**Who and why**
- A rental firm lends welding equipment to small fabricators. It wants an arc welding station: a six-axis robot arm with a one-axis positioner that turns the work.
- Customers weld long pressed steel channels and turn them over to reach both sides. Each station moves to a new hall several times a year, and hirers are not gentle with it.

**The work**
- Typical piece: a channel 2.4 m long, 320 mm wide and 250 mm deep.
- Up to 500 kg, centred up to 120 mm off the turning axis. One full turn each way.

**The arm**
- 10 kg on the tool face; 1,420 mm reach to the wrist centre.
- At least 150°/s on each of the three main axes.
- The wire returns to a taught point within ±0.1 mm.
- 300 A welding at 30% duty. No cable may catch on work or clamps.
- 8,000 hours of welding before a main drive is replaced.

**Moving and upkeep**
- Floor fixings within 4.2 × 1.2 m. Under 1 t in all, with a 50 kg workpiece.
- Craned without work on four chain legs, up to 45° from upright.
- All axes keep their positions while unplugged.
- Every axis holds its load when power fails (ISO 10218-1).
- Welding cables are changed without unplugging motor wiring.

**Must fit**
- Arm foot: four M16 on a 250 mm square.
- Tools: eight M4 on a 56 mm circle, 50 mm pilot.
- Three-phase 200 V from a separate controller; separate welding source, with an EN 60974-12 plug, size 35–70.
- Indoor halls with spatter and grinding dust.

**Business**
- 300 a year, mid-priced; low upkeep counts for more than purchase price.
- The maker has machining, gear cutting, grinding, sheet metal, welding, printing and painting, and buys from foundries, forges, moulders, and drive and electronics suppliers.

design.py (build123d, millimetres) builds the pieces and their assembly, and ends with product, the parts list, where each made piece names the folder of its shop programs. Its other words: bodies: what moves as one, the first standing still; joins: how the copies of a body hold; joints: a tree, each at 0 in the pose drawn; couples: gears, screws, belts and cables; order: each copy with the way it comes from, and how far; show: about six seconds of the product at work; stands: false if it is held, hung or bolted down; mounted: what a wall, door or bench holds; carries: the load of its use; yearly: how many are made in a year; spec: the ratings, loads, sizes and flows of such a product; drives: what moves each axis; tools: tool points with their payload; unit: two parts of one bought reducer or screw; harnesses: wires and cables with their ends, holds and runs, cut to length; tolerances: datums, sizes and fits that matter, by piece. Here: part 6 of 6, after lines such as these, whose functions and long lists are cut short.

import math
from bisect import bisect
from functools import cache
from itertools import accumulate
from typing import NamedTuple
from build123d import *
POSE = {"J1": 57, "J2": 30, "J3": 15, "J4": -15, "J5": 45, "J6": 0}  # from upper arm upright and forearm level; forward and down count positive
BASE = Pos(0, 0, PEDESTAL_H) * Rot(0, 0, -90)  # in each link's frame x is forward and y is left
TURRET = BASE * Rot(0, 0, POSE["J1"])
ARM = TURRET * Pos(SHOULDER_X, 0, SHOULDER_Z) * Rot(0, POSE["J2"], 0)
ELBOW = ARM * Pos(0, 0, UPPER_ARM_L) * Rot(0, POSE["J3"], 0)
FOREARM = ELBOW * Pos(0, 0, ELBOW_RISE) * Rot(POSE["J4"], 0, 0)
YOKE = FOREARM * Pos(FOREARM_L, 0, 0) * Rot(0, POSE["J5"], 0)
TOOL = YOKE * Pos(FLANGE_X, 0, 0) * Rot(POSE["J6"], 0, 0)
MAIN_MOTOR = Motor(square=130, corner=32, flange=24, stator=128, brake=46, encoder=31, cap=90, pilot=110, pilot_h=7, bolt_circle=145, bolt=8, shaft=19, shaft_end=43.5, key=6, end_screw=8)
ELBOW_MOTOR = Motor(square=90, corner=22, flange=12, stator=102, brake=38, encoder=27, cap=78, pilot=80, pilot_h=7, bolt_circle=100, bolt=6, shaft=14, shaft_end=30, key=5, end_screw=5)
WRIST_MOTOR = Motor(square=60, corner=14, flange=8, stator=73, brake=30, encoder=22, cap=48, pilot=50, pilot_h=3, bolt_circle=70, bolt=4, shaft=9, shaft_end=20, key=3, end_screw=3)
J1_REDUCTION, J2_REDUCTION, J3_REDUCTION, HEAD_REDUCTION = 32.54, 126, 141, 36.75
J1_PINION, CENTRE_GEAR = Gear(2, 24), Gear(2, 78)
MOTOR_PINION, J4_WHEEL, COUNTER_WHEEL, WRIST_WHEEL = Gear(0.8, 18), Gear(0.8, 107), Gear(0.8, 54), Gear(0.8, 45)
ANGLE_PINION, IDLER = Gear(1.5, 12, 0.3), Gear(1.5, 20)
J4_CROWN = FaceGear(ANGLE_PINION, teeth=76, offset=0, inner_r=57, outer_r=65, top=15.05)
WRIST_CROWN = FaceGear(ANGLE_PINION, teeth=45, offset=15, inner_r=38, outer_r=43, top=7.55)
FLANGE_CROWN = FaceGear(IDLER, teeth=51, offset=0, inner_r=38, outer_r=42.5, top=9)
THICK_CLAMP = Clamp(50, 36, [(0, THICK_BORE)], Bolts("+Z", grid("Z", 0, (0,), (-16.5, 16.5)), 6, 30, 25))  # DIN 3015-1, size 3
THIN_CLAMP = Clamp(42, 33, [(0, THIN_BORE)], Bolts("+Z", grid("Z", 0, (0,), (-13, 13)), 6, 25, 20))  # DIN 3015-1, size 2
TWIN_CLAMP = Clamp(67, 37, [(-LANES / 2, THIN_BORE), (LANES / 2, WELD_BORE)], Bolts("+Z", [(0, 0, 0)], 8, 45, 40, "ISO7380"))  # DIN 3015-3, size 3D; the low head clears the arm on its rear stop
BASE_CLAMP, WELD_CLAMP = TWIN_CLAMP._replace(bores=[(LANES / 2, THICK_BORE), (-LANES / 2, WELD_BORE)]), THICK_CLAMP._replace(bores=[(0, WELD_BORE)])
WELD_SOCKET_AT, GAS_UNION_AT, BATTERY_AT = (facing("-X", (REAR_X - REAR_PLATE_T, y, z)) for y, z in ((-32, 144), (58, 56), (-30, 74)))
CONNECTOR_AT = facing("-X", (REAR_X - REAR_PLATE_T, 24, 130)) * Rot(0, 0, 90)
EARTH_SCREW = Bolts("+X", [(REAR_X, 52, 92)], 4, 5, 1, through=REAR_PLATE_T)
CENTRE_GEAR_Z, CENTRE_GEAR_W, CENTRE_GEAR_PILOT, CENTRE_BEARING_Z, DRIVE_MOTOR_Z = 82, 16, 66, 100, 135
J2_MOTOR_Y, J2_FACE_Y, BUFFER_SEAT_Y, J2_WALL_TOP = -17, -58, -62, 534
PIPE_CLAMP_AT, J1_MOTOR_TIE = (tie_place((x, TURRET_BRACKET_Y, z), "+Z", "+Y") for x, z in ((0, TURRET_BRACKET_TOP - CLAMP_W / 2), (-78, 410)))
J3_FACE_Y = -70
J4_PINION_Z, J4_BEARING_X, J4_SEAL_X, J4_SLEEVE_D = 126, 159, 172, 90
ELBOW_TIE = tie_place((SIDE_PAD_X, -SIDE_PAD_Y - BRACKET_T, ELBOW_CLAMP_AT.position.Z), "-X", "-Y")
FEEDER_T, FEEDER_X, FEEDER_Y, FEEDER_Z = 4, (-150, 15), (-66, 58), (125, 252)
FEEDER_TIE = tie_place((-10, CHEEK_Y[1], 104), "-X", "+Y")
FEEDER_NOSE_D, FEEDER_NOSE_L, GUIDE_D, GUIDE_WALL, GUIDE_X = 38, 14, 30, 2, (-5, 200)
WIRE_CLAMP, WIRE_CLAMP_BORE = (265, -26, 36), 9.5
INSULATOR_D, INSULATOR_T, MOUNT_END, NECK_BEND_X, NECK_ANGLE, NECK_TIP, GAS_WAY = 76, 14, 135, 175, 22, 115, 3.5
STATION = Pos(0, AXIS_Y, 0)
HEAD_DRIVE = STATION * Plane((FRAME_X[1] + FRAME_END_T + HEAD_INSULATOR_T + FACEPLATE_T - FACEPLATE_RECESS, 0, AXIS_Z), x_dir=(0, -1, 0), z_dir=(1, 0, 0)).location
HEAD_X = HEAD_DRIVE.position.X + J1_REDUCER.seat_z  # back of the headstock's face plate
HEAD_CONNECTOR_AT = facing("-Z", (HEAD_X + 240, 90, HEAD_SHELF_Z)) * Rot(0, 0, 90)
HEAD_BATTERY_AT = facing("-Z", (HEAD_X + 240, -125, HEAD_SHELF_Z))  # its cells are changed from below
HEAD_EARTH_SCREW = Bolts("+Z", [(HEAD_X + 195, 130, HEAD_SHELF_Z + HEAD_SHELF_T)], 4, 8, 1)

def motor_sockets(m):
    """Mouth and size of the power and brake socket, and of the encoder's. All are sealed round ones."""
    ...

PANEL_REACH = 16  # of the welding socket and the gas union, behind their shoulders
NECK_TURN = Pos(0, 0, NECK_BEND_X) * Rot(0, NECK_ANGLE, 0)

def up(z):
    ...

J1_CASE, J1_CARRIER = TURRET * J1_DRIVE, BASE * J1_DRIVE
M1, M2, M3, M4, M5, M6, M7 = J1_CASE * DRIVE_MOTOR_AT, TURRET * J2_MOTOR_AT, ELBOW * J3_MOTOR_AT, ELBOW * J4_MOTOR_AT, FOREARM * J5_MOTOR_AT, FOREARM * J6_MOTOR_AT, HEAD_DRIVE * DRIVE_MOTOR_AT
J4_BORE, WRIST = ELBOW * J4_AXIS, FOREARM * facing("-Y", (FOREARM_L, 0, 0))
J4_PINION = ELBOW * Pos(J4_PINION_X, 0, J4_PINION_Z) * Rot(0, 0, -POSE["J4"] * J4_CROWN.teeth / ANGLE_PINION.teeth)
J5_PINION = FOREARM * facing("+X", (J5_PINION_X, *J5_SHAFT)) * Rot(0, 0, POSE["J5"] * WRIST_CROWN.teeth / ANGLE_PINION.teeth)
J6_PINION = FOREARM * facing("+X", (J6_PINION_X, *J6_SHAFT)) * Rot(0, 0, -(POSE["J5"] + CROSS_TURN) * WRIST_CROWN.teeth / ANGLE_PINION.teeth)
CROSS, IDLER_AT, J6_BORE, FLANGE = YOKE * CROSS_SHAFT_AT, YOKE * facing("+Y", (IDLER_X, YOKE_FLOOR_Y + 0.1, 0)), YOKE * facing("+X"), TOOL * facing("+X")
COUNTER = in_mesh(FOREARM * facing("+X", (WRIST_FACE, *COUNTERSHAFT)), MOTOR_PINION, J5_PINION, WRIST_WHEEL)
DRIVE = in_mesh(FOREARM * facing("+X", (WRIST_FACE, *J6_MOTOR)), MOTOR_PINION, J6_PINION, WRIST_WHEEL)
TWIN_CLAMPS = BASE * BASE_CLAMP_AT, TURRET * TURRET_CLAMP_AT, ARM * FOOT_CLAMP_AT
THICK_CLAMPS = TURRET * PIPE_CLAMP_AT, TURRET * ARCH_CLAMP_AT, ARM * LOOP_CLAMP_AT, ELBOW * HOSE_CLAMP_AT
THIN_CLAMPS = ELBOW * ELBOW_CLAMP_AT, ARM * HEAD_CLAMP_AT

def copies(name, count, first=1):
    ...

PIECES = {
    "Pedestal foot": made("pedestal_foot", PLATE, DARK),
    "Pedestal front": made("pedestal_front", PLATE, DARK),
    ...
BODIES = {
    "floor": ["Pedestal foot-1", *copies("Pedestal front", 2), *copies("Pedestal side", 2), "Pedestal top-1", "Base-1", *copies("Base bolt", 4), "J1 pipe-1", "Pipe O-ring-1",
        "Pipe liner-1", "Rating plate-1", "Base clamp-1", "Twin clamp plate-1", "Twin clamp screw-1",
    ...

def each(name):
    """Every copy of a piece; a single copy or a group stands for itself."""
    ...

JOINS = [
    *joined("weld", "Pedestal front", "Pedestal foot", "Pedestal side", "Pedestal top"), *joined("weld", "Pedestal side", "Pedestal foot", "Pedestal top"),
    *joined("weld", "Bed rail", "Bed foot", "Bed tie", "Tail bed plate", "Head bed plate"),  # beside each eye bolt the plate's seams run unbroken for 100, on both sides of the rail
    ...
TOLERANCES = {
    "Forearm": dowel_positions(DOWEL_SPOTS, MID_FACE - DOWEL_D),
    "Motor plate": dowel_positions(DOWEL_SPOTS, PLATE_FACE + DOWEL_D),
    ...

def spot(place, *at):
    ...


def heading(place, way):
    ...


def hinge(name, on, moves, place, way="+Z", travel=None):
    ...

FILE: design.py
# J5 and J6 have the ranges for a torch cable inside the wrist. J1, J2 and J3 meet their stops just past their ranges.
# Each range is the axis's own. The controller also keeps the arm out of the positioner, which J2 alone meets at 78 degrees
AXES = [
    hinge("J1", "floor", "turret", J1_CASE, "+Z", (-170, 170)),
    hinge("J2", "turret", "upper arm", ARM * Pos(0, J2_FACE_Y, 0), "+Y", (-90, 160)),
    hinge("J3", "upper arm", "elbow", ELBOW * Pos(0, J3_FACE_Y, 0), "+Y", (-185, 90)),
    hinge("J4", "elbow", "forearm", FOREARM * Pos(J4_BEARING_X, 0, 0), "+X", (-190, 190)),
    hinge("J5", "forearm", "yoke", YOKE, "+Y", (-140, 140)),
    hinge("J6", "yoke", "flange", TOOL, "+X", (-270, 270)),
    hinge("positioner", "floor", "frame", HEAD_DRIVE, "+Z", (-360, 360)),
]


def teeth_ratio(driver, follower):
    return driver.teeth / follower.teeth


# shaft, what carries it, its place, what it follows, ratio, the two gears
TRAINS = [
    ("J1 input", "turret", J1_CASE * up(CENTRE_GEAR_Z), "J1", J1_REDUCTION, "J1 input sleeve-1", "J1 carrier-1"),
    ("J1 rotor", "turret", M1, "J1 input", teeth_ratio(CENTRE_GEAR, J1_PINION), "Main pinion-1", "Centre gear-1"),
    ("J2 rotor", "turret", M2, "J2", J2_REDUCTION, "J2 input gear-1", "J2 reducer case-1"),
    ("J3 rotor", "elbow", M3, "J3", -J3_REDUCTION, "J3 input gear-1", "J3 carrier-1"),
    ("J4 pinion", "elbow", J4_PINION, "J4", -teeth_ratio(J4_CROWN, ANGLE_PINION), "J4 pinion shaft-1", "J4 face gear-1"),
    ("J4 rotor", "elbow", M4, "J4 pinion", -teeth_ratio(J4_WHEEL, MOTOR_PINION), "Wrist pinion-1", "J4 wheel-1"),
    ("J5 pinion", "forearm", J5_PINION, "J5", teeth_ratio(WRIST_CROWN, ANGLE_PINION), "J5 pinion shaft-1", "J5 face gear-1"),
    ("countershaft", "forearm", COUNTER, "J5 pinion", -teeth_ratio(WRIST_WHEEL, MOTOR_PINION), "Countershaft-1", "Wrist wheel-1"),
    ("J5 rotor", "forearm", M5, "countershaft", -teeth_ratio(COUNTER_WHEEL, MOTOR_PINION), "Wrist pinion-2", "Counter wheel-1"),
    ("idler", "yoke", IDLER_AT, "J6", teeth_ratio(FLANGE_CROWN, IDLER), "Idler-1", "Flange gear-1"),
    ("cross shaft", "yoke", CROSS, "idler", -teeth_ratio(IDLER, ANGLE_PINION), "Cross shaft-1", "Idler-1"),
    # The J6 pinion also turns 3.75 degrees for each degree of J5, which the controller adds; a couple names one driver
    ("J6 pinion", "forearm", J6_PINION, "cross shaft", -teeth_ratio(WRIST_CROWN, ANGLE_PINION), "J6 pinion shaft-1", "J6 face gear-1"),
    ("J6 rotor", "forearm", M6, "J6 pinion", -teeth_ratio(WRIST_WHEEL, MOTOR_PINION), "Drive pinion-1", "Wrist wheel-2"),
    ("positioner input", "floor", HEAD_DRIVE * up(CENTRE_GEAR_Z), "positioner", -HEAD_REDUCTION, "Positioner input sleeve-1", "Positioner carrier-1"),
    ("positioner rotor", "floor", M7, "positioner input", teeth_ratio(CENTRE_GEAR, J1_PINION), "Main pinion-2", "Centre gear-2"),
]

# Overall ratios: J1 106, J2 126, J3 141, J4 37.6, J5 28.1, J6 39.8, positioner 119.
# J1 to J3 have their reducers' ratings. The wrist axes are rated under their motors' 43, 31 and 42 N m after losses; teeth and pinion bearings set their peaks.
# The positioner has its motor's 8 and 24 N m after losses, under its reducer's 980 and 2,450: enough to hold the frame on its side with 500 kg 140 mm off the axis.
# At full stretch, with payload, torch and feeder, J2 holds 485 N m: its motor gives 800 without end, and its reducer allows 1,029 in starting and stopping,
# and its 412 N m are for 6,000 hours at 15 rpm. Welding at that reach it averages under 5 rpm, at which 485 N m give over 10,000 hours.
DRIVES = [{"joint": joint, "by": [f"{motor} motor-1", f"{motor} rotor-1"], "rated": rated, "peak": peak, "speed": speed, "brake": True, **({"with": "J5"} if joint == "J6" else {})}
          for joint, motor, rated, peak, speed in (("J1", "J1", 490, 1225, 210), ("J2", "J2", 412, 1029, 190), ("J3", "J3", 245, 612, 210), ("J4", "J4", 40, 90, 400),
                                                   ("J5", "J5", 30, 60, 400), ("J6", "J6", 20, 40, 600), ("positioner", "Positioner", 760, 2250, 99))]


# ---------------------------------------------------------------- order of assembly
def put(place, way, travel, *names):
    """One step for each name; names joined by + go in together."""
    return [{"put": [c for part in name.split(" + ") for c in each(part)], "from": heading(place, way), "travel": travel} for name in names]


def slid(place, moves, name):
    """A step of several straight moves (way, travel), from the place outward."""
    return {"put": [c for part in name.split(" + ") for c in each(part)], "path": [[travel * v for v in heading(place, way)] for way, travel in moves]}


def ear_bolts(name, travel):
    return [slid(FOREARM, [("-X", travel), (way, 40)], some(name, k, k + 1)) for way, k in (("-Y", 1), ("+Y", 3))]


def group(name, first, *steps):
    return {"group": name, "steps": [{"put": [c for part in first.split(" + ") for c in each(part)]}, *steps]}


def rings(name, k=1):
    return f"{name} inner-{k} + {name} outer-{k}"


def whole_motor(axis):
    return " + ".join(f"{axis} {part}" for part in ("motor", "brake", "encoder", "rotor"))


def whole_reducer(axis, *more):
    return " + ".join(f"{axis} {part}" for part in ("carrier", "reducer case", "oil seal", *more))


def some(name, first, last):
    return " + ".join(copies(name, last - first + 1, first))


HALL = Location()
ORDER = [
    {"put": ["Pedestal foot-1"]}, *put(HALL, "+Z", 450, "Pedestal front", "Pedestal side", "Pedestal top"),
    *put(BASE, "+Z", 60, "Base", "Base bolt", "J1 stop-1", some("J1 stop bolt", 1, 2)), *put(BASE, "+Y", 20, "Rating plate"),
    group("turret", "Turret", *put(BASE, "-Z", 60, "J1 stop-2", some("J1 stop bolt", 3, 4))),
    group("pipe", "J1 pipe", *put(BASE, "-Z", 20, "Pipe O-ring")),
    *put(BASE, "+Z", 160, "@pipe", "Pipe screw", "Carrier O-ring-1", whole_reducer("J1", "input sleeve"), "J1 carrier bolt", "Case O-ring-1", "Centre gear-1", "J1 gear screw", rings("Centre bearing"),
         "@turret", "J1 case bolt", "Pipe seal", "Pipe liner", "Grease vent", "Turret bracket", "Turret bracket bolt", "Twin clamp-1"),
    *put(TURRET, "+Y", 40, "Harness clamp-1"), *put(TURRET, "-Y", 40, "Weld cable clamp-1"),
    *put(TURRET, "+Y", 20, "Grease plug"), *put(TURRET, "-Y", 50, "Carrier O-ring-2", "J2 stop stud", "J2 buffer"),
    *(group(f"{j} reducer", whole_reducer(j), *put(ARM, "-Y", 30, f"{j} O-ring")) for j in ("J2", "J3")),
    group("upper arm", "Upper arm", *put(ARM, "+Y", 60, "@J2 reducer", "J2 case bolt", "@J3 reducer", "J3 case bolt"), *put(ARM, "-Y", 20, "Arm plug")),
    *put(ARM, "-Y", 60, "@upper arm"), *put(ARM, "+Y", 70, "J2 bolt ring", "J2 carrier bolt"),
    group("J2 motor", whole_motor("J2"), *put(M2, "+Z", 100, "Motor O-ring-2", "J2 input gear", "J2 draw bolt")), *put(M2, "-Z", 110, "@J2 motor"), *put(M2, "-Z", 200, "J2 motor bolt"),
    group("J1 motor", whole_motor("J1"), *put(M1, "+Z", 60, "Motor O-ring-1", "Main pinion-1", "Pinion washer-1", "Main pinion screw-1")), *put(M1, "-Z", 200, "@J1 motor", "J1 motor bolt"),
    *put(TURRET, "+Y", 220, "Cover post"), *put(TURRET, "+X", 160, "Shoulder cover"), *put(TURRET, "+Y", 90, "Cover screw"),

    group("J4 pinion", "J4 pinion shaft", *put(J4_PINION, "-Z", 65, rings("J4 pinion bearing"), "Short spacer-1", "Outer spacer-1", rings("J4 pinion bearing", 2)), *put(J4_PINION, "+X", 10, "Key-1")),
    group("J4 motor", whole_motor("J4"), *put(M4, "+Z", 50, "Wrist pinion-1", "Wrist pinion screw-1")),
    group("J4 spindle", "J4 spindle", *put(FOREARM, "-X", 20, "J4 pipe")), group("forearm", "Forearm", *put(FOREARM, "-X", 20, "J4 seal sleeve")),
    group("elbow", "Elbow casing", *put(ELBOW, "+X", 40, rings("J4 bearing"), "J4 retainer O-ring", "J4 retainer", "J4 retainer screw", "J4 oil seal"), *put(ELBOW, "-X", 120, "@J4 spindle"),
          *put(ELBOW, "-Z", 160, rings("Tip bearing"), "@J4 pinion", some("Keeper washer", 1, 2), some("Keeper screw", 1, 2), "J4 wheel", "Shaft washer-1", "Shaft screw-1"),
          *put(ELBOW, "-X", 70, "J4 shim", "J4 face gear"), *put(ELBOW, "+X", 30, "Forearm O-ring", "@forearm"), *put(ELBOW, "-X", 130, "Forearm bolt"),
          *put(ELBOW, "-X", 30, "J4 plate O-ring", "J4 rear plate", "J4 plate screw", "J4 rear seal", "J3 grease vent"),
          *put(ELBOW, "-Z", 130, "Gear lid dowel", "J4 gear lid", "Gear lid screw", "J4 drain plug", "Wrist motor O-ring-1", "@J4 motor", "J4 motor bolt"),
          *put(ELBOW, "+Y", 20, "Sight glass-1"), *put(ELBOW, "+Z", 20, "Oil plug"), *put(ELBOW, "-Y", 40, "J3 carrier O-ring", "J3 stop stud", "J3 buffer", "Elbow bracket", "Elbow bracket bolt")),
    *put(ELBOW, "+Y", 120, "@elbow", "J3 bolt ring", "J3 carrier bolt"),
    group("J3 motor", whole_motor("J3"), *put(M3, "+Z", 90, "J3 motor O-ring", "J3 input gear", "J3 draw bolt")), *put(M3, "-Z", 180, "@J3 motor", "J3 motor bolt"),

    group("J5 pinion", "J5 pinion shaft", *put(J5_PINION, "-Z", 65, rings("J5 pinion bearing"), "Short spacer-2", "Outer spacer-2", rings("J5 pinion bearing", 2)), *put(J5_PINION, "+X", 10, "Key-2")),
    group("J6 pinion", "J6 pinion shaft", *put(J6_PINION, "-Z", 85, rings("J6 pinion bearing"), "Short spacer-3", rings("J6 pinion bearing", 2), "Long spacer"), *put(J6_PINION, "+X", 10, "Key-3")),
    group("countershaft", "Countershaft", *put(COUNTER, "+X", 10, "Counter key"), *put(COUNTER, "-Z", 45, "Counter wheel", rings("Counter bearing"))),
    group("J5 gear", "J5 face gear", *put(YOKE, "+Y", 30, rings("Cross bearing"), "J5 shim")), group("yoke", "Yoke", *put(YOKE, "-Y", 20, "J5 seal sleeve")),
    group("idler", "Idler", *put(YOKE, "-Y", 15, "Idler needle bearing")),
    group("nose", "J6 nose", *put(YOKE, "-X", 30, rings("J6 bearing"), rings("J6 bearing", 2), "J6 retainer", "J6 retainer screw"), *put(YOKE, "+X", 50, "Tool flange", "J6 oil seal"),
          *put(YOKE, "-X", 40, "J6 pipe", "Flange shim", "Flange gear", "Flange screw")),
    group("drive shaft", "Drive shaft", *put(DRIVE, "+Z", 30, rings("Drive bearing"), "Drive pinion"), *put(DRIVE, "+X", 20, "Drive pin")),
    group("J5 motor", whole_motor("J5"), *put(M5, "+Z", 50, "Wrist pinion-2", "Wrist pinion screw-2")),
    group("motor plate", "Motor plate", *put(FOREARM, "-X", 130, "Drive seal", "Wrist motor O-ring-2", "@J5 motor", "J5 motor bolt"), *put(FOREARM, "+X", 160, "@drive shaft")),
    group("wrist", "Wrist housing", *put(YOKE, "-Y", 70, rings("J5 bearing"), "J5 retainer", "J5 retainer screw", "@J5 gear"), *put(YOKE, "+Y", 30, "J5 oil seal", "@yoke"),
          *put(YOKE, "-Y", 70, "J5 gear dowel", "J5 gear bolt"), *put(YOKE, "+Y", 90, "Cross shaft", "Idler pin", "@idler", rings("Cross bearing", 2), "Preload shim", "Yoke lid dowel", "Yoke lid", "Yoke lid screw"),
          *put(FOREARM, "-X", 125, rings("Tip bearing", 2), "Counter needle bearing", "@J6 pinion", "@J5 pinion", "Counter thrust washer", "Keeper washer-3", "Keeper screw-3", "Wrist wheel-1", "Shaft washer-2", "Shaft screw-2",
               "@countershaft", "Wrist wheel-2", "Shaft washer-3", "Shaft screw-3"),
          *put(YOKE, "-Y", 35, "J6 shim"), slid(CROSS, [("+X", 2.6), ("-Z", 30)], "Key-4"),
          *put(YOKE, "-Y", 35, "J6 face gear", "Shaft washer-4", "Shaft screw-4", "Wrist lid", "Wrist lid screw", "Sight glass-2", "Wrist oil plug"),
          *put(YOKE, "+X", 70, "Yoke dowel", "J6 housing", "J6 rear seal", "@nose", "Yoke bolt", "Nose screw"),
          *put(FOREARM, "-X", 160, "Wrist dowel", "@motor plate", "Coupling", "Motor housing"), *ear_bolts("Wrist bolt", 40), *put(FOREARM, "-X", 130, whole_motor("J6"), "J6 motor bolt")),
    *put(FOREARM, "+X", 140, "Mid dowel", "@wrist"), *ear_bolts("Mid bolt", 30), *put(FOREARM, "+Y", 100, "Wire clamp"), *put(FOREARM, "+Z", 15, "Wire clamp screw"),
    *put(ELBOW, "+Z", 100, "Feeder bracket", "Shelf bolt"), group("feeder", "Wire feeder + Feeder lid", *put(ELBOW, "+X", 40, "Guide tube"), *put(ELBOW, "+Z", 40, "Guide screw")),
    group("connector plate", "Connector plate", *put(BASE, "-X", 70, "Connector-1", "Connector screw", "Battery case-1", some("Battery case screw", 1, 2), some("Cell", 1, 4), "Battery cap-1", "Battery cap screw-1", "Weld socket", "Gas union"),
          *put(BASE, "+X", 130, "Weld socket nut", "Gas union nut", "Board spacer", "Battery board", "Board screw", "Base bracket", "Base bracket screw", "Earth screw"),
          *put(BASE, "+Y", 50, "Base clamp", "Twin clamp plate-1", "Twin clamp screw-1")),
    *put(ELBOW, "-X", 30, "Elbow clamp-1"), *put(ARM, "-Y", 40, "Cable tray", "Twin clamp-2", "Weld cable clamp-2", "Elbow clamp-2", "Cable cover", "Tray screw"),
    *put(ELBOW, "-X", 300, "@feeder", "Feeder insulator", "Weld cable clamp-3"),
    *(step for way, k in (("-Y", 1), ("+Y", 3)) for step in put(ELBOW, way, 30, *(some(f"Feeder {name}", k, k + 1) for name in ("bush", "washer", "bolt")))),
    *put(TURRET, "+Y", 42, some("Cable clamp screw", 1, 2)), *put(TURRET, "-Y", 42, some("Cable clamp screw", 3, 4)), *put(TURRET, "+Z", 50, "Twin clamp plate-2", "Twin clamp screw-2"),
    *put(ARM, "-Y", 60, "Twin clamp plate-3", "Twin clamp screw-3", some("Cable clamp screw", 5, 6), some("Elbow clamp screw", 3, 4)),
    *put(ELBOW, "-X", 42, some("Elbow clamp screw", 1, 2), some("Cable clamp screw", 7, 8)),
    *put(BASE, "-X", 60, "@connector plate", "Rear screw"),
    *put(ELBOW, "+Y", 90, "J4 motor guard", "Guard screw"), *put(FOREARM, "-Y", 15, "Side lid", "Side lid screw"), *put(FOREARM, "+Y", 90, "Left lid", "Left lid screw", "Forearm hood", "Front hood"),
    *put(FOREARM, "+Z", 15, some("Hood screw", 1, 2), some("Hood screw", 5, 6)), *put(FOREARM, "-Z", 15, some("Hood screw", 3, 4), some("Hood screw", 7, 8)),

    group("tail plate", "Tail bed plate", *put(HALL, "-Z", 20, some("Eye boss", 1, 2))), group("head plate", "Head bed plate", *put(HALL, "-Z", 20, some("Eye boss", 3, 4))),
    group("bed", "Bed foot", *put(HALL, "+Z", 120, "Bed rail", "Bed tie", "@tail plate", "@head plate", "Eye bolt")), *put(HALL, "-Y", 300, "@bed"),
    group("head drive", "Head faceplate", *put(HALL, "-X", 20, "Faceplate cap"),
          *put(HALL, "+X", 120, "Carrier O-ring-3", whole_reducer("Positioner", "input sleeve"), "Positioner carrier bolt", "Positioner O-ring-1", "Centre gear-2", "Positioner gear screw", rings("Centre bearing", 2))),
    group("positioner motor", whole_motor("Positioner"), *put(M7, "+Z", 60, "Motor O-ring-3", "Main pinion-2", "Pinion washer-2", "Main pinion screw-2")),
    group("headstock", "Headstock foot", *put(HALL, "+Z", 700, "Headstock face", "Headstock side", "Headstock back", "Headstock shelf")),
    *put(HALL, "+Z", 50, "Stock shim", "@headstock", "Headstock bolt"), *put(HALL, "+X", 320, "Headstock housing"), *put(HALL, "-X", 130, "Housing bolt", "Housing dowel", "@head drive"),
    *put(HALL, "+X", 300, "Positioner case bolt", "End cap", "Head grease plug", "@positioner motor", "Positioner motor bolt"), *put(HALL, "+Z", 30, "Head earth screw"),
    *put(HALL, "-Z", 70, "Battery case-2", some("Battery case screw", 3, 4), some("Cell", 5, 8), "Battery cap-2", "Battery cap screw-2"),
    *put(HALL, "-Z", 50, "Connector-2", "Head connector screw"),
    group("frame", "Frame rail", *put(HALL, "+X", 30, "Frame end-1"), *put(HALL, "-X", 30, "Frame end-2"), *put(HALL, "-Z", 40, "Seat bar", "Datum pin")),
    *put(HALL, "-X", 60, "Head insulator", "@frame", some("Insulating bush", 5, 10), some("Bolt washer", 5, 10), "Head frame bolt"),
    group("tail axle", "Tail faceplate", *put(HALL, "-X", 40, "Tail shaft")),
    group("tailstock", "Tailstock foot", *put(HALL, "+Z", 700, "Tailstock face", "Tailstock side", "Tailstock cap"),
          *put(HALL, "+X", 60, "Tail insulator", "Tail bearing + Tail bearing insert", some("Insulating bush", 1, 4), some("Bolt washer", 1, 4), "Tail bearing bolt"), *put(HALL, "+X", 320, "@tail axle"),
          *put(HALL, "+Y", 20, "Insert set screw"), *put(HALL, "-X", 110, "Earth brush", "Brush bolt")),
    *put(HALL, "-X", 60, "@tailstock"), *put(HALL, "+Z", 45, "Tailstock bolt"), *put(HALL, "+X", 45, some("Bolt washer", 11, 16), "Frame bolt"), *put(HALL, "+Z", 45, "Stock dowel"),
    group("head guard", "Head guard", slid(HALL, [("+Y", 10), ("-Z", 220)], "Hatch nut"), *put(HALL, "+X", 20, "Head guard end"), *put(HALL, "-Y", 20, "Hatch", "Hatch screw")),
    group("tail guard", "Tail guard", *put(HALL, "-X", 20, "Tail guard end")),
    *put(HALL, "+Z", 420, "@head guard", "@tail guard"), *put(HALL, "-Y", 20, some("Head guard screw", 1, 6), some("Tail guard screw", 1, 2)), *put(HALL, "+Y", 20, some("Head guard screw", 7, 12), some("Tail guard screw", 3, 4)),
    slid(FOREARM, [("+X", 232), ("+Y", 15), ("+X", 220), ("+Y", 100)], "Power pin"), *put(ELBOW, "+Z", 60, "Power pin screw"),
    *put(TOOL, "+X", 30, "Insulator", "Insulator screw"), slid(TOOL, [("+X", 5), ("+Z", 100), ("-X", 700)], "Torch mount + Torch neck + Gas nozzle"), *put(TOOL, "+X", 130, "Mount screw"),
    *put(HALL, "-Y", 400, "Workpiece"), *(slid(HALL, [("-Z", 140), ("-Y" if k % 2 else "+Y", 120)], f"Clamp rod-{k}") for k in (1, 2, 3, 4)),
    *put(HALL, "+Z", 25, some("Clamp nut", 1, 4)), *put(HALL, "-Z", 310, some("Clamp nut", 5, 8)), *put(HALL, "-Z", 70, "Clamp bar", some("Clamp nut", 9, 12)),
]


# ---------------------------------------------------------------- wiring
# The controller and the welding source stand in cabinets of their own; all cables end at the base's plate and the headstock's connector.
# Motors: 200 V three-phase from one servo amplifier each, on U, V, W and PE. J1, J2 and positioner 9 A (27 A peak), J3 4.4 A (13 A), J4 to J6 2.6 A (8 A).
# Brakes: 90 V, 0.4 A each, from the controller's brake relays, on BK and BKC. Springs close them when the stop button drops the contactor and these relays.
# Encoders: 5 V, 0.3 A each, from the controller; data on a screened pair to its axis card; 6 V from four C cells by way of the battery board and its 0.1 A fuse keeps their count.
# The positioner's encoder has four C cells of its own in the headstock's shelf, behind the 0.1 A fuse in their case. Base and headstock each have an earth screw on bare metal.
# Feeder: 24 V, 4 A motor with its tacho, and 24 V, 0.3 A gas valve, from the welding source. The torch mount's collision switch opens the controller's stop chain, on CRASH1 and CRASH2.
# Welding current: 300 A at 30% duty, 165 A without end, on four like leads, which with the gas hose are a harness of their own and are changed without opening the arm's.
# It returns from the work through the seat bars, the frame, the tail shaft and the earth brush, on whose plug the source's work cable hangs; the frame is insulated from both stocks.
# The welding wire comes from a drum by a hanging conduit that plugs into the coupling on the feeder's back; both are left off with the source
PHASES = {MAIN_MOTOR: ("AWG14", 9), ELBOW_MOTOR: ("0.75 mm2", 4.4), WRIST_MOTOR: ("AWG22", 2.6)}
ENCODER_SUPPLY = {MAIN_MOTOR: "AWG26", ELBOW_MOTOR: "AWG22 PTFE", WRIST_MOTOR: "AWG22 PTFE"}  # thicker, in a thin wall, on the long way to J3 to J6
PLUGS = {MAIN_MOTOR: ("M23 6", "M12 8"), ELBOW_MOTOR: ("M17 7", "M12 8"), WRIST_MOTOR: ("push-pull 6", "M8 6")}
MOTOR_LEADS = (("U", "red"), ("V", "white"), ("W", "black"), ("PE", "green-yellow"), ("BK", "yellow"), ("BKC", "blue"))
ARM_MOTORS = {"J1": MAIN_MOTOR, "J2": MAIN_MOTOR, "J3": ELBOW_MOTOR, "J4": WRIST_MOTOR, "J5": WRIST_MOTOR, "J6": WRIST_MOTOR}
FEEDER_LEADS = (("FEED+", "red", 4), ("FEED-", "black", 4), ("VALVE+", "brown", 0.3), ("VALVE-", "blue", 0.3),
                ("TACHO+", "white", 0.01), ("TACHO-", "grey", 0.01), ("CRASH1", "orange", 0.02), ("CRASH2", "violet", 0.02))
WELD_AMPS, WELD_LEADS, TORCH_STRANDS = 165, 4, 6


def end(copy, by, place, at, out, **more):
    return {"on": copy, "by": by, "at": spot(place, *at), "out": heading(place, out), **more}


def motor_ends(axis, m, place, exits=(None, None)):
    return {f"{axis} {name}": end(f"{axis} {part}-1", plug, place, mouth, "+X", row=heading(place, "+Z" if way and "Y" in way else "+Y"), keyed="by its axis label and the length of its branch", **({"exit": heading(place, way)} if way else {}))
            for name, part, plug, (mouth, _), way in zip(("power", "encoder"), ("brake", "encoder"), PLUGS[m], motor_sockets(m), exits)}


def connector_end(copy, wall, place):
    return end(wall, "heavy-duty", place, (0, 0, -16), "-Z", drawn=copy, amps=16)


def motor_wires(axis, m, first):
    size, amps = PHASES[m]
    power = [[f"{axis} {net}", f"panel.{first + k}", f"{axis} power.{k}", f"{size if k < 5 else 'AWG24'} flex {colour}", amps if k < 4 else 0.4 * (k > 4)] for k, (net, colour) in enumerate(MOTOR_LEADS, 1)]
    return power + [[net, f"panel.{first + 4 + k}", f"{axis} encoder.{k}", f"{ENCODER_SUPPLY[m]} flex {colour}", 0.3] for k, net, colour in ((3, "+5V", "red"), (4, "0V", "black"))]


def data_pair(axis, first):
    return {"kind": "2x0.14 screened twisted pair robot cable", "d": 2.8, "from": "panel", "to": f"{axis} encoder",
            "cores": [[f"{axis} {net}", str(first + 8 + k), str(k), colour, 0.05] for k, net, colour in ((1, "REQ", "white"), (2, "XREQ", "brown"))]}


def tie(copy, link, place, bundle):
    return {"tie": copy, "at": spot(link * place, 0, 0, bundle / 2), "along": heading(link * place, "+X")}


def clamped(copy, place, clamp, lane=0):
    return {"by": copy, "at": spot(place, 0, clamp.bores[lane][0], clamp.high / 2), "along": heading(place, "+X")}


def twin_holds(lane):
    return {"base": clamped("Base clamp-1", TWIN_CLAMPS[0], BASE_CLAMP, lane),
            **{name: clamped(copy, place, TWIN_CLAMP, lane) for name, copy, place in zip(("turret", "arm foot"), each("Twin clamp"), TWIN_CLAMPS[1:])}}


def breakout(link, at, along):
    return {"at": spot(link, *at), "along": heading(link, along)}


def led(link, *points):
    return [spot(link, *p) for p in points]


def sleeved(*via):
    return {"via": list(via), "cover": "sleeve"}


# Fine-stranded single wires in loose sleeves, so that each twists by itself in the pipes of J1 and J4.
ARM_HARNESS = {
    "name": "Arm", "after": "Elbow clamp-2",
    "ends": {
        "panel": connector_end("Connector-1", "Connector plate-1", BASE * CONNECTOR_AT), "backup": {"board": "Battery board-1", "ref": "J2"},
        "earth": end("Earth screw-1", "ring M4", BASE, EARTH_SCREW.spots[0], "+Z", row=heading(BASE, "+X")),
        **motor_ends("J1", MAIN_MOTOR, M1, ("+Z", None)), **motor_ends("J2", MAIN_MOTOR, M2, ("-Y", "-Y")), **motor_ends("J3", ELBOW_MOTOR, M3, ("-Y", "-Y")),
        **motor_ends("J4", WRIST_MOTOR, M4, ("+Y", "+Y")), **motor_ends("J5", WRIST_MOTOR, M5, [(0, -1, -1)] * 2), **motor_ends("J6", WRIST_MOTOR, M6, ("+Z", (0, -1, 1))),
        "feeder": end("Wire feeder-1", "M17 8", ELBOW, (-125, 35, FEEDER_Z[0]), "-Z", exit=heading(ELBOW, "+X"), after="Feeder bolt-3"),
    },

    "holds": {
        **twin_holds(0), "pipe top": clamped("Harness clamp-1", THICK_CLAMPS[0], THICK_CLAMP), "J1 tie": tie("Turret bracket-1", TURRET, J1_MOTOR_TIE, 10),
        "J2 fork": breakout(TURRET, (75, 150, 400), (0, 1, -1)), "arm head": clamped("Elbow clamp-2", THIN_CLAMPS[1], THIN_CLAMP),
        "elbow": clamped("Elbow clamp-1", THIN_CLAMPS[0], THIN_CLAMP), "elbow side": tie("Elbow bracket-1", ELBOW, ELBOW_TIE, 14), "J3 tie": tie("Feeder bracket-1", ELBOW, FEEDER_TIE, 10),
        "J4 fork": breakout(ELBOW, (150, -35, 15), "-Z"), "forearm": {"by": "Wire clamp-1", **breakout(FOREARM, WIRE_CLAMP, "+X")},
    },
    "runs": [
        sleeved("panel", 255, *led(BASE, (-40, 38, 122), (0, 64, 70), (14, 34, 22)), "base"), ["backup", 150, *led(BASE, (-45, 24, 50), (0, 16, 32)), "base"],
        ["panel", 85, *led(BASE, (-62, 40, 134), (-80, 50, 122)), "earth"],
        sleeved("base", 421, *led(BASE, (11, 0, 200)), *led(TURRET, (0, -11, 340)), "pipe top"),
        sleeved("pipe top", 205, *led(TURRET, (-40, -30, 530)), "J1 tie"),
        sleeved("J1 tie", 265, *led(TURRET, (-100, 20, 365), (-128, 95, 420)), "J1 power"), sleeved("J1 tie", 325, *led(TURRET, (-100, 10, 370), (-135, 60, 480), (-130, 92, 534)), "J1 encoder"),
        sleeved("pipe top", 290, *led(TURRET, (35, -5, 525), (74, 45, 470), (75, 110, 430)), "J2 fork"),
        sleeved("J2 fork", 140, *led(TURRET, (85, 160, 335)), "J2 power"), sleeved("J2 fork", 85, "J2 encoder"),
        sleeved("pipe top", 390, *led(TURRET, (-60, -45, 555), (-125, -60, 490), (-115, -75, 390)), "turret"),
        sleeved("turret", 490, *led(TURRET, (-5, -225, 340), (90, -245, 375), (165, -225, 465)), "arm foot"),
        sleeved("arm foot", 346, "arm head"),
        sleeved("arm head", 430, *led(ARM, (15, -245, 600), (90, -285, 670)), "elbow"),
        sleeved("elbow", 70, "elbow side"),
        sleeved("elbow", 195, *led(ELBOW, (132, -105, 110), (142, -65, 65)), "J4 fork"), sleeved("J4 fork", 95, "J4 power"), sleeved("J4 fork", 120, "J4 encoder"),
        sleeved("elbow side", 260, *led(ELBOW, (45, -60, 115), (42, 30, 104)), "J3 tie"), sleeved("J3 tie", 145, "J3 power"), sleeved("J3 tie", 150, "J3 encoder"), sleeved("J3 tie", 120, "feeder"),
        sleeved("elbow side", 375, *led(ELBOW, (40, -65, 165), (66, -20, 200)), *led(FOREARM, (130, -19, 5), (198, -15, 13)), "forearm"),
        sleeved("forearm", 120, *led(FOREARM, (305, -26, 15)), "J6 power"), sleeved("forearm", 190, *led(FOREARM, (315, -28, 5), (275, -28, -34)), "J6 encoder"),
        sleeved("forearm", 165, *led(FOREARM, (339, -68, 35), (370, -88, 38)), "J5 power"), sleeved("forearm", 140, *led(FOREARM, (310, -65, 35), (335, -84, 34)), "J5 encoder"),
    ],
    "wires": [
        *(w for k, (axis, m) in enumerate(ARM_MOTORS.items()) for w in motor_wires(axis, m, 10 * k)),
        *([net, f"backup.{2 * k + pin}", f"{axis} encoder.{4 + pin}", f"AWG26 flex {colour}", 0.01] for k, axis in enumerate(ARM_MOTORS) for pin, net, colour in ((1, "+6V", "orange"), (2, "GND", "grey"))),
        ["PE", "panel.69", "earth.1", "AWG14 flex green-yellow", 0],
        *([net, f"panel.{60 + k}", f"feeder.{k}", f"AWG{20 if amps > 1 else 24} flex {colour}", amps] for k, (net, colour, amps) in enumerate(FEEDER_LEADS, 1)),
    ],
    "cables": [data_pair(axis, 10 * k) for k, axis in enumerate(ARM_MOTORS)],
}

# Four loose leads of 10 mm2, crimped into one ferrule at each end, bear 240 A without end, 528 degrees of twist a metre and flexing on a radius of 33.
# J1's 170 degrees gather in the upright 410 from the base's clamp to the arch: 415 a metre. No loop flexes on less than 50.
WELDING_HARNESS = {
    "name": "Welding", "after": "Feeder bolt-3",
    "ends": {
        "weld in": end("Weld socket-1", "screw", BASE * WELD_SOCKET_AT, (0, 0, -PANEL_REACH), "-Z", amps=400, mm2=70),
        "gas in": end("Gas union-1", "fitting", BASE * GAS_UNION_AT, (0, 0, -PANEL_REACH), "-Z"),
        "weld out": end("Wire feeder-1", "screw", ELBOW, (FEEDER_X[0], 40, 158), "-X", amps=400, mm2=70),
        "gas out": end("Wire feeder-1", "fitting", ELBOW, (FEEDER_X[0], 46, 138), "-X"),
    },
    "holds": {
        **twin_holds(1), **{name: clamped(copy, place, WELD_CLAMP) for name, copy, place in zip(("bracket", "arm head", "hoses"), each("Weld cable clamp"), THICK_CLAMPS[1:])},
    },
    "runs": [
        sleeved("weld in", 255, *led(BASE, (-42, -52, 130), (-22, -70, 70), (-18, -36, 20)), "base"), ["gas in", 170, *led(BASE, (-50, 55, 35), (-30, 25, 14)), "base"],
        sleeved("base", 660, *led(TURRET, (-6, 12, 200), (6, 12, 335), (30, 30, 470), (-8, -16, 555), (-50, -64, 505)), "bracket"),
        sleeved("bracket", 120, "turret"),
        sleeved("turret", 470, *led(TURRET, (0, -197, 345), (85, -218, 375), (150, -210, 470)), "arm foot"),
        sleeved("arm foot", 254, "arm head"),
        sleeved("arm head", 575, *led(ARM, (-100, -225, 520), (-140, -220, 650), (-165, -130, 725)), "hoses"),
        ["hoses", 85, "weld out"], ["hoses", 88, "gas out"],
    ],
    "wires": [["WELD", "weld in.1", "weld out.1", "10 mm2 silicone black", WELD_AMPS / WELD_LEADS] for _ in range(WELD_LEADS)],
    "cables": [{"kind": "blue PU hose 6x4", "d": 6, "from": "gas in", "to": "gas out"}],
}

BATTERY_HARNESS = {
    "name": "Battery", "after": "Board screw-1",
    "ends": {"cells": end("Battery case-1", "lead", BASE * BATTERY_AT, (0, 0, -42), "-Z"), "board": {"board": "Battery board-1", "ref": "J1"}},
    "runs": [{"via": ["cells", 85, *led(BASE, (-42, -8, 72)), "board"], "cover": "twisted"}],
    "wires": [["BAT", "cells.1", "board.1", "AWG24 red", 0.06], ["GND", "cells.2", "board.2", "AWG24 black", 0.06]],
}

# One coaxial cable. Its power pin is threaded through the guide tube and clamped in the feeder.
TORCH_HARNESS = {
    "name": "Torch cable", "after": "Torch mount-1",
    "ends": {"feeder": end("Wire feeder-1", "mould", J4_BORE, (0, 0, GUIDE_X[0]), "+Z", drawn="Power pin-1"), "torch": end("Torch mount-1", "mould", TOOL, (INSULATOR_T, 0, 0), "-X")},
    "runs": [sleeved("feeder", 769, *led(FOREARM, (200, 0, 0), (330, 14, 10), (500, 18, 25), (610, 6, 15)), "torch")],
    "wires": [*(["WELD", "feeder.1", "torch.1", "10 mm2 flex black", WELD_AMPS / TORCH_STRANDS] for _ in range(TORCH_STRANDS)),
              *([net, f"feeder.{k}", f"torch.{k}", f"AWG24 flex {colour}", amps] for k, (net, colour, amps) in enumerate(FEEDER_LEADS[-2:], 2))],
    "cables": [{"kind": "black PTFE hose 5x3.5, for gas and wire", "d": 5, "from": "feeder", "to": "torch"}],
}

POSITIONER_HARNESS = {
    "name": "Positioner", "after": "Head connector screw-1",
    "ends": {"panel": connector_end("Connector-2", "Headstock shelf-1", STATION * HEAD_CONNECTOR_AT), **motor_ends("Positioner", MAIN_MOTOR, M7, ("+Y", "+Y")),
             "cells": end("Battery case-2", "lead", STATION * HEAD_BATTERY_AT, (0, 0, -42), "-Z"),
             "earth": end("Head earth screw-1", "ring M4", STATION, HEAD_EARTH_SCREW.spots[0], "-Y", row=heading(STATION, "+Z"))},
    "runs": [["panel", 90, "Positioner power"], ["panel", 90, "Positioner encoder"], ["panel", 130, "earth"],
             ["cells", 255, *led(STATION, (HEAD_X + 250, -88, 498), (HEAD_X + 257, 0, 480)), "Positioner encoder"]],
    "wires": [*motor_wires("Positioner", MAIN_MOTOR, 0), ["PE", "panel.13", "earth.1", "AWG14 flex green-yellow", 0],
              *([net, f"cells.{k - 4}", f"Positioner encoder.{k}", f"AWG26 flex {colour}", 0.01] for k, net, colour in ((5, "+6V", "orange"), (6, "GND", "grey")))],
    "cables": [data_pair("Positioner", 0)],
}

SEAM = [((-3.7, -4.6, 10.3, -1.3, -1.4, 9.8), 0.4), ((-12.1, -16.9, 27, -4, -7.2, 4.4), 0.7), ((-23.9, -28, 39.7, -5.9, -11, -5.3), 0.7), ((-40, -36.4, 47.8, -6.2, -13.9, -20.9), 0.7), ((-39, -53, 29, 3, 21, -34), 0.7)]
SHOW = [*({"move": dict(zip(POSE, angles)), "seconds": seconds, "steady": 0 < k < 4} for k, (angles, seconds) in enumerate(SEAM)),
        {"move": {**dict(zip(POSE, (-10, -20, -3, 60, 20, -120))), "positioner": 360}, "seconds": 3.7}]

product = {
    "name": "Arc welding station: six-axis hollow-wrist arm and positioner",
    "yearly": 300,
    "pieces": PIECES,
    "bodies": BODIES,
    "joins": JOINS,
    "tolerances": TOLERANCES,
    "joints": [*AXES, *(hinge(shaft, on, shaft, place) for shaft, on, place, *_ in TRAINS)],
    "couples": [{"follows": shaft, "drive": drive, "ratio": round(ratio, 4), "between": [a, b], **({"unit": True} if "input" in a else {})} for shaft, _, _, drive, ratio, a, b in TRAINS],
    "drives": DRIVES,
    "tools": [{"on": "Tool flange-1", "at": spot(TOOL), "payload_kg": 10}],
    "harnesses": [ARM_HARNESS, WELDING_HARNESS, BATTERY_HARNESS, TORCH_HARNESS, POSITIONER_HARNESS],
    "order": ORDER,
    "show": SHOW,
    "carries": [{"on": each("Frame rail"), "newtons": 4900}],
    "stands": False,
    "mounted": ["Pedestal foot-1", *each("Bed foot")],
    "spec": {"grams": 847000, "volts": 200, "mates": [["Base-1", "holes 250"], ["Tool flange-1", "PCD 56"]],
             "flows": [{"of": "argon", "bar": 1, "in": spot(FLANGE, 0, 0, INSULATOR_T + 2), "out": spot(FLANGE * NECK_TURN, 5.5, 0, NECK_TIP - 18), "bore": 2}]},
}
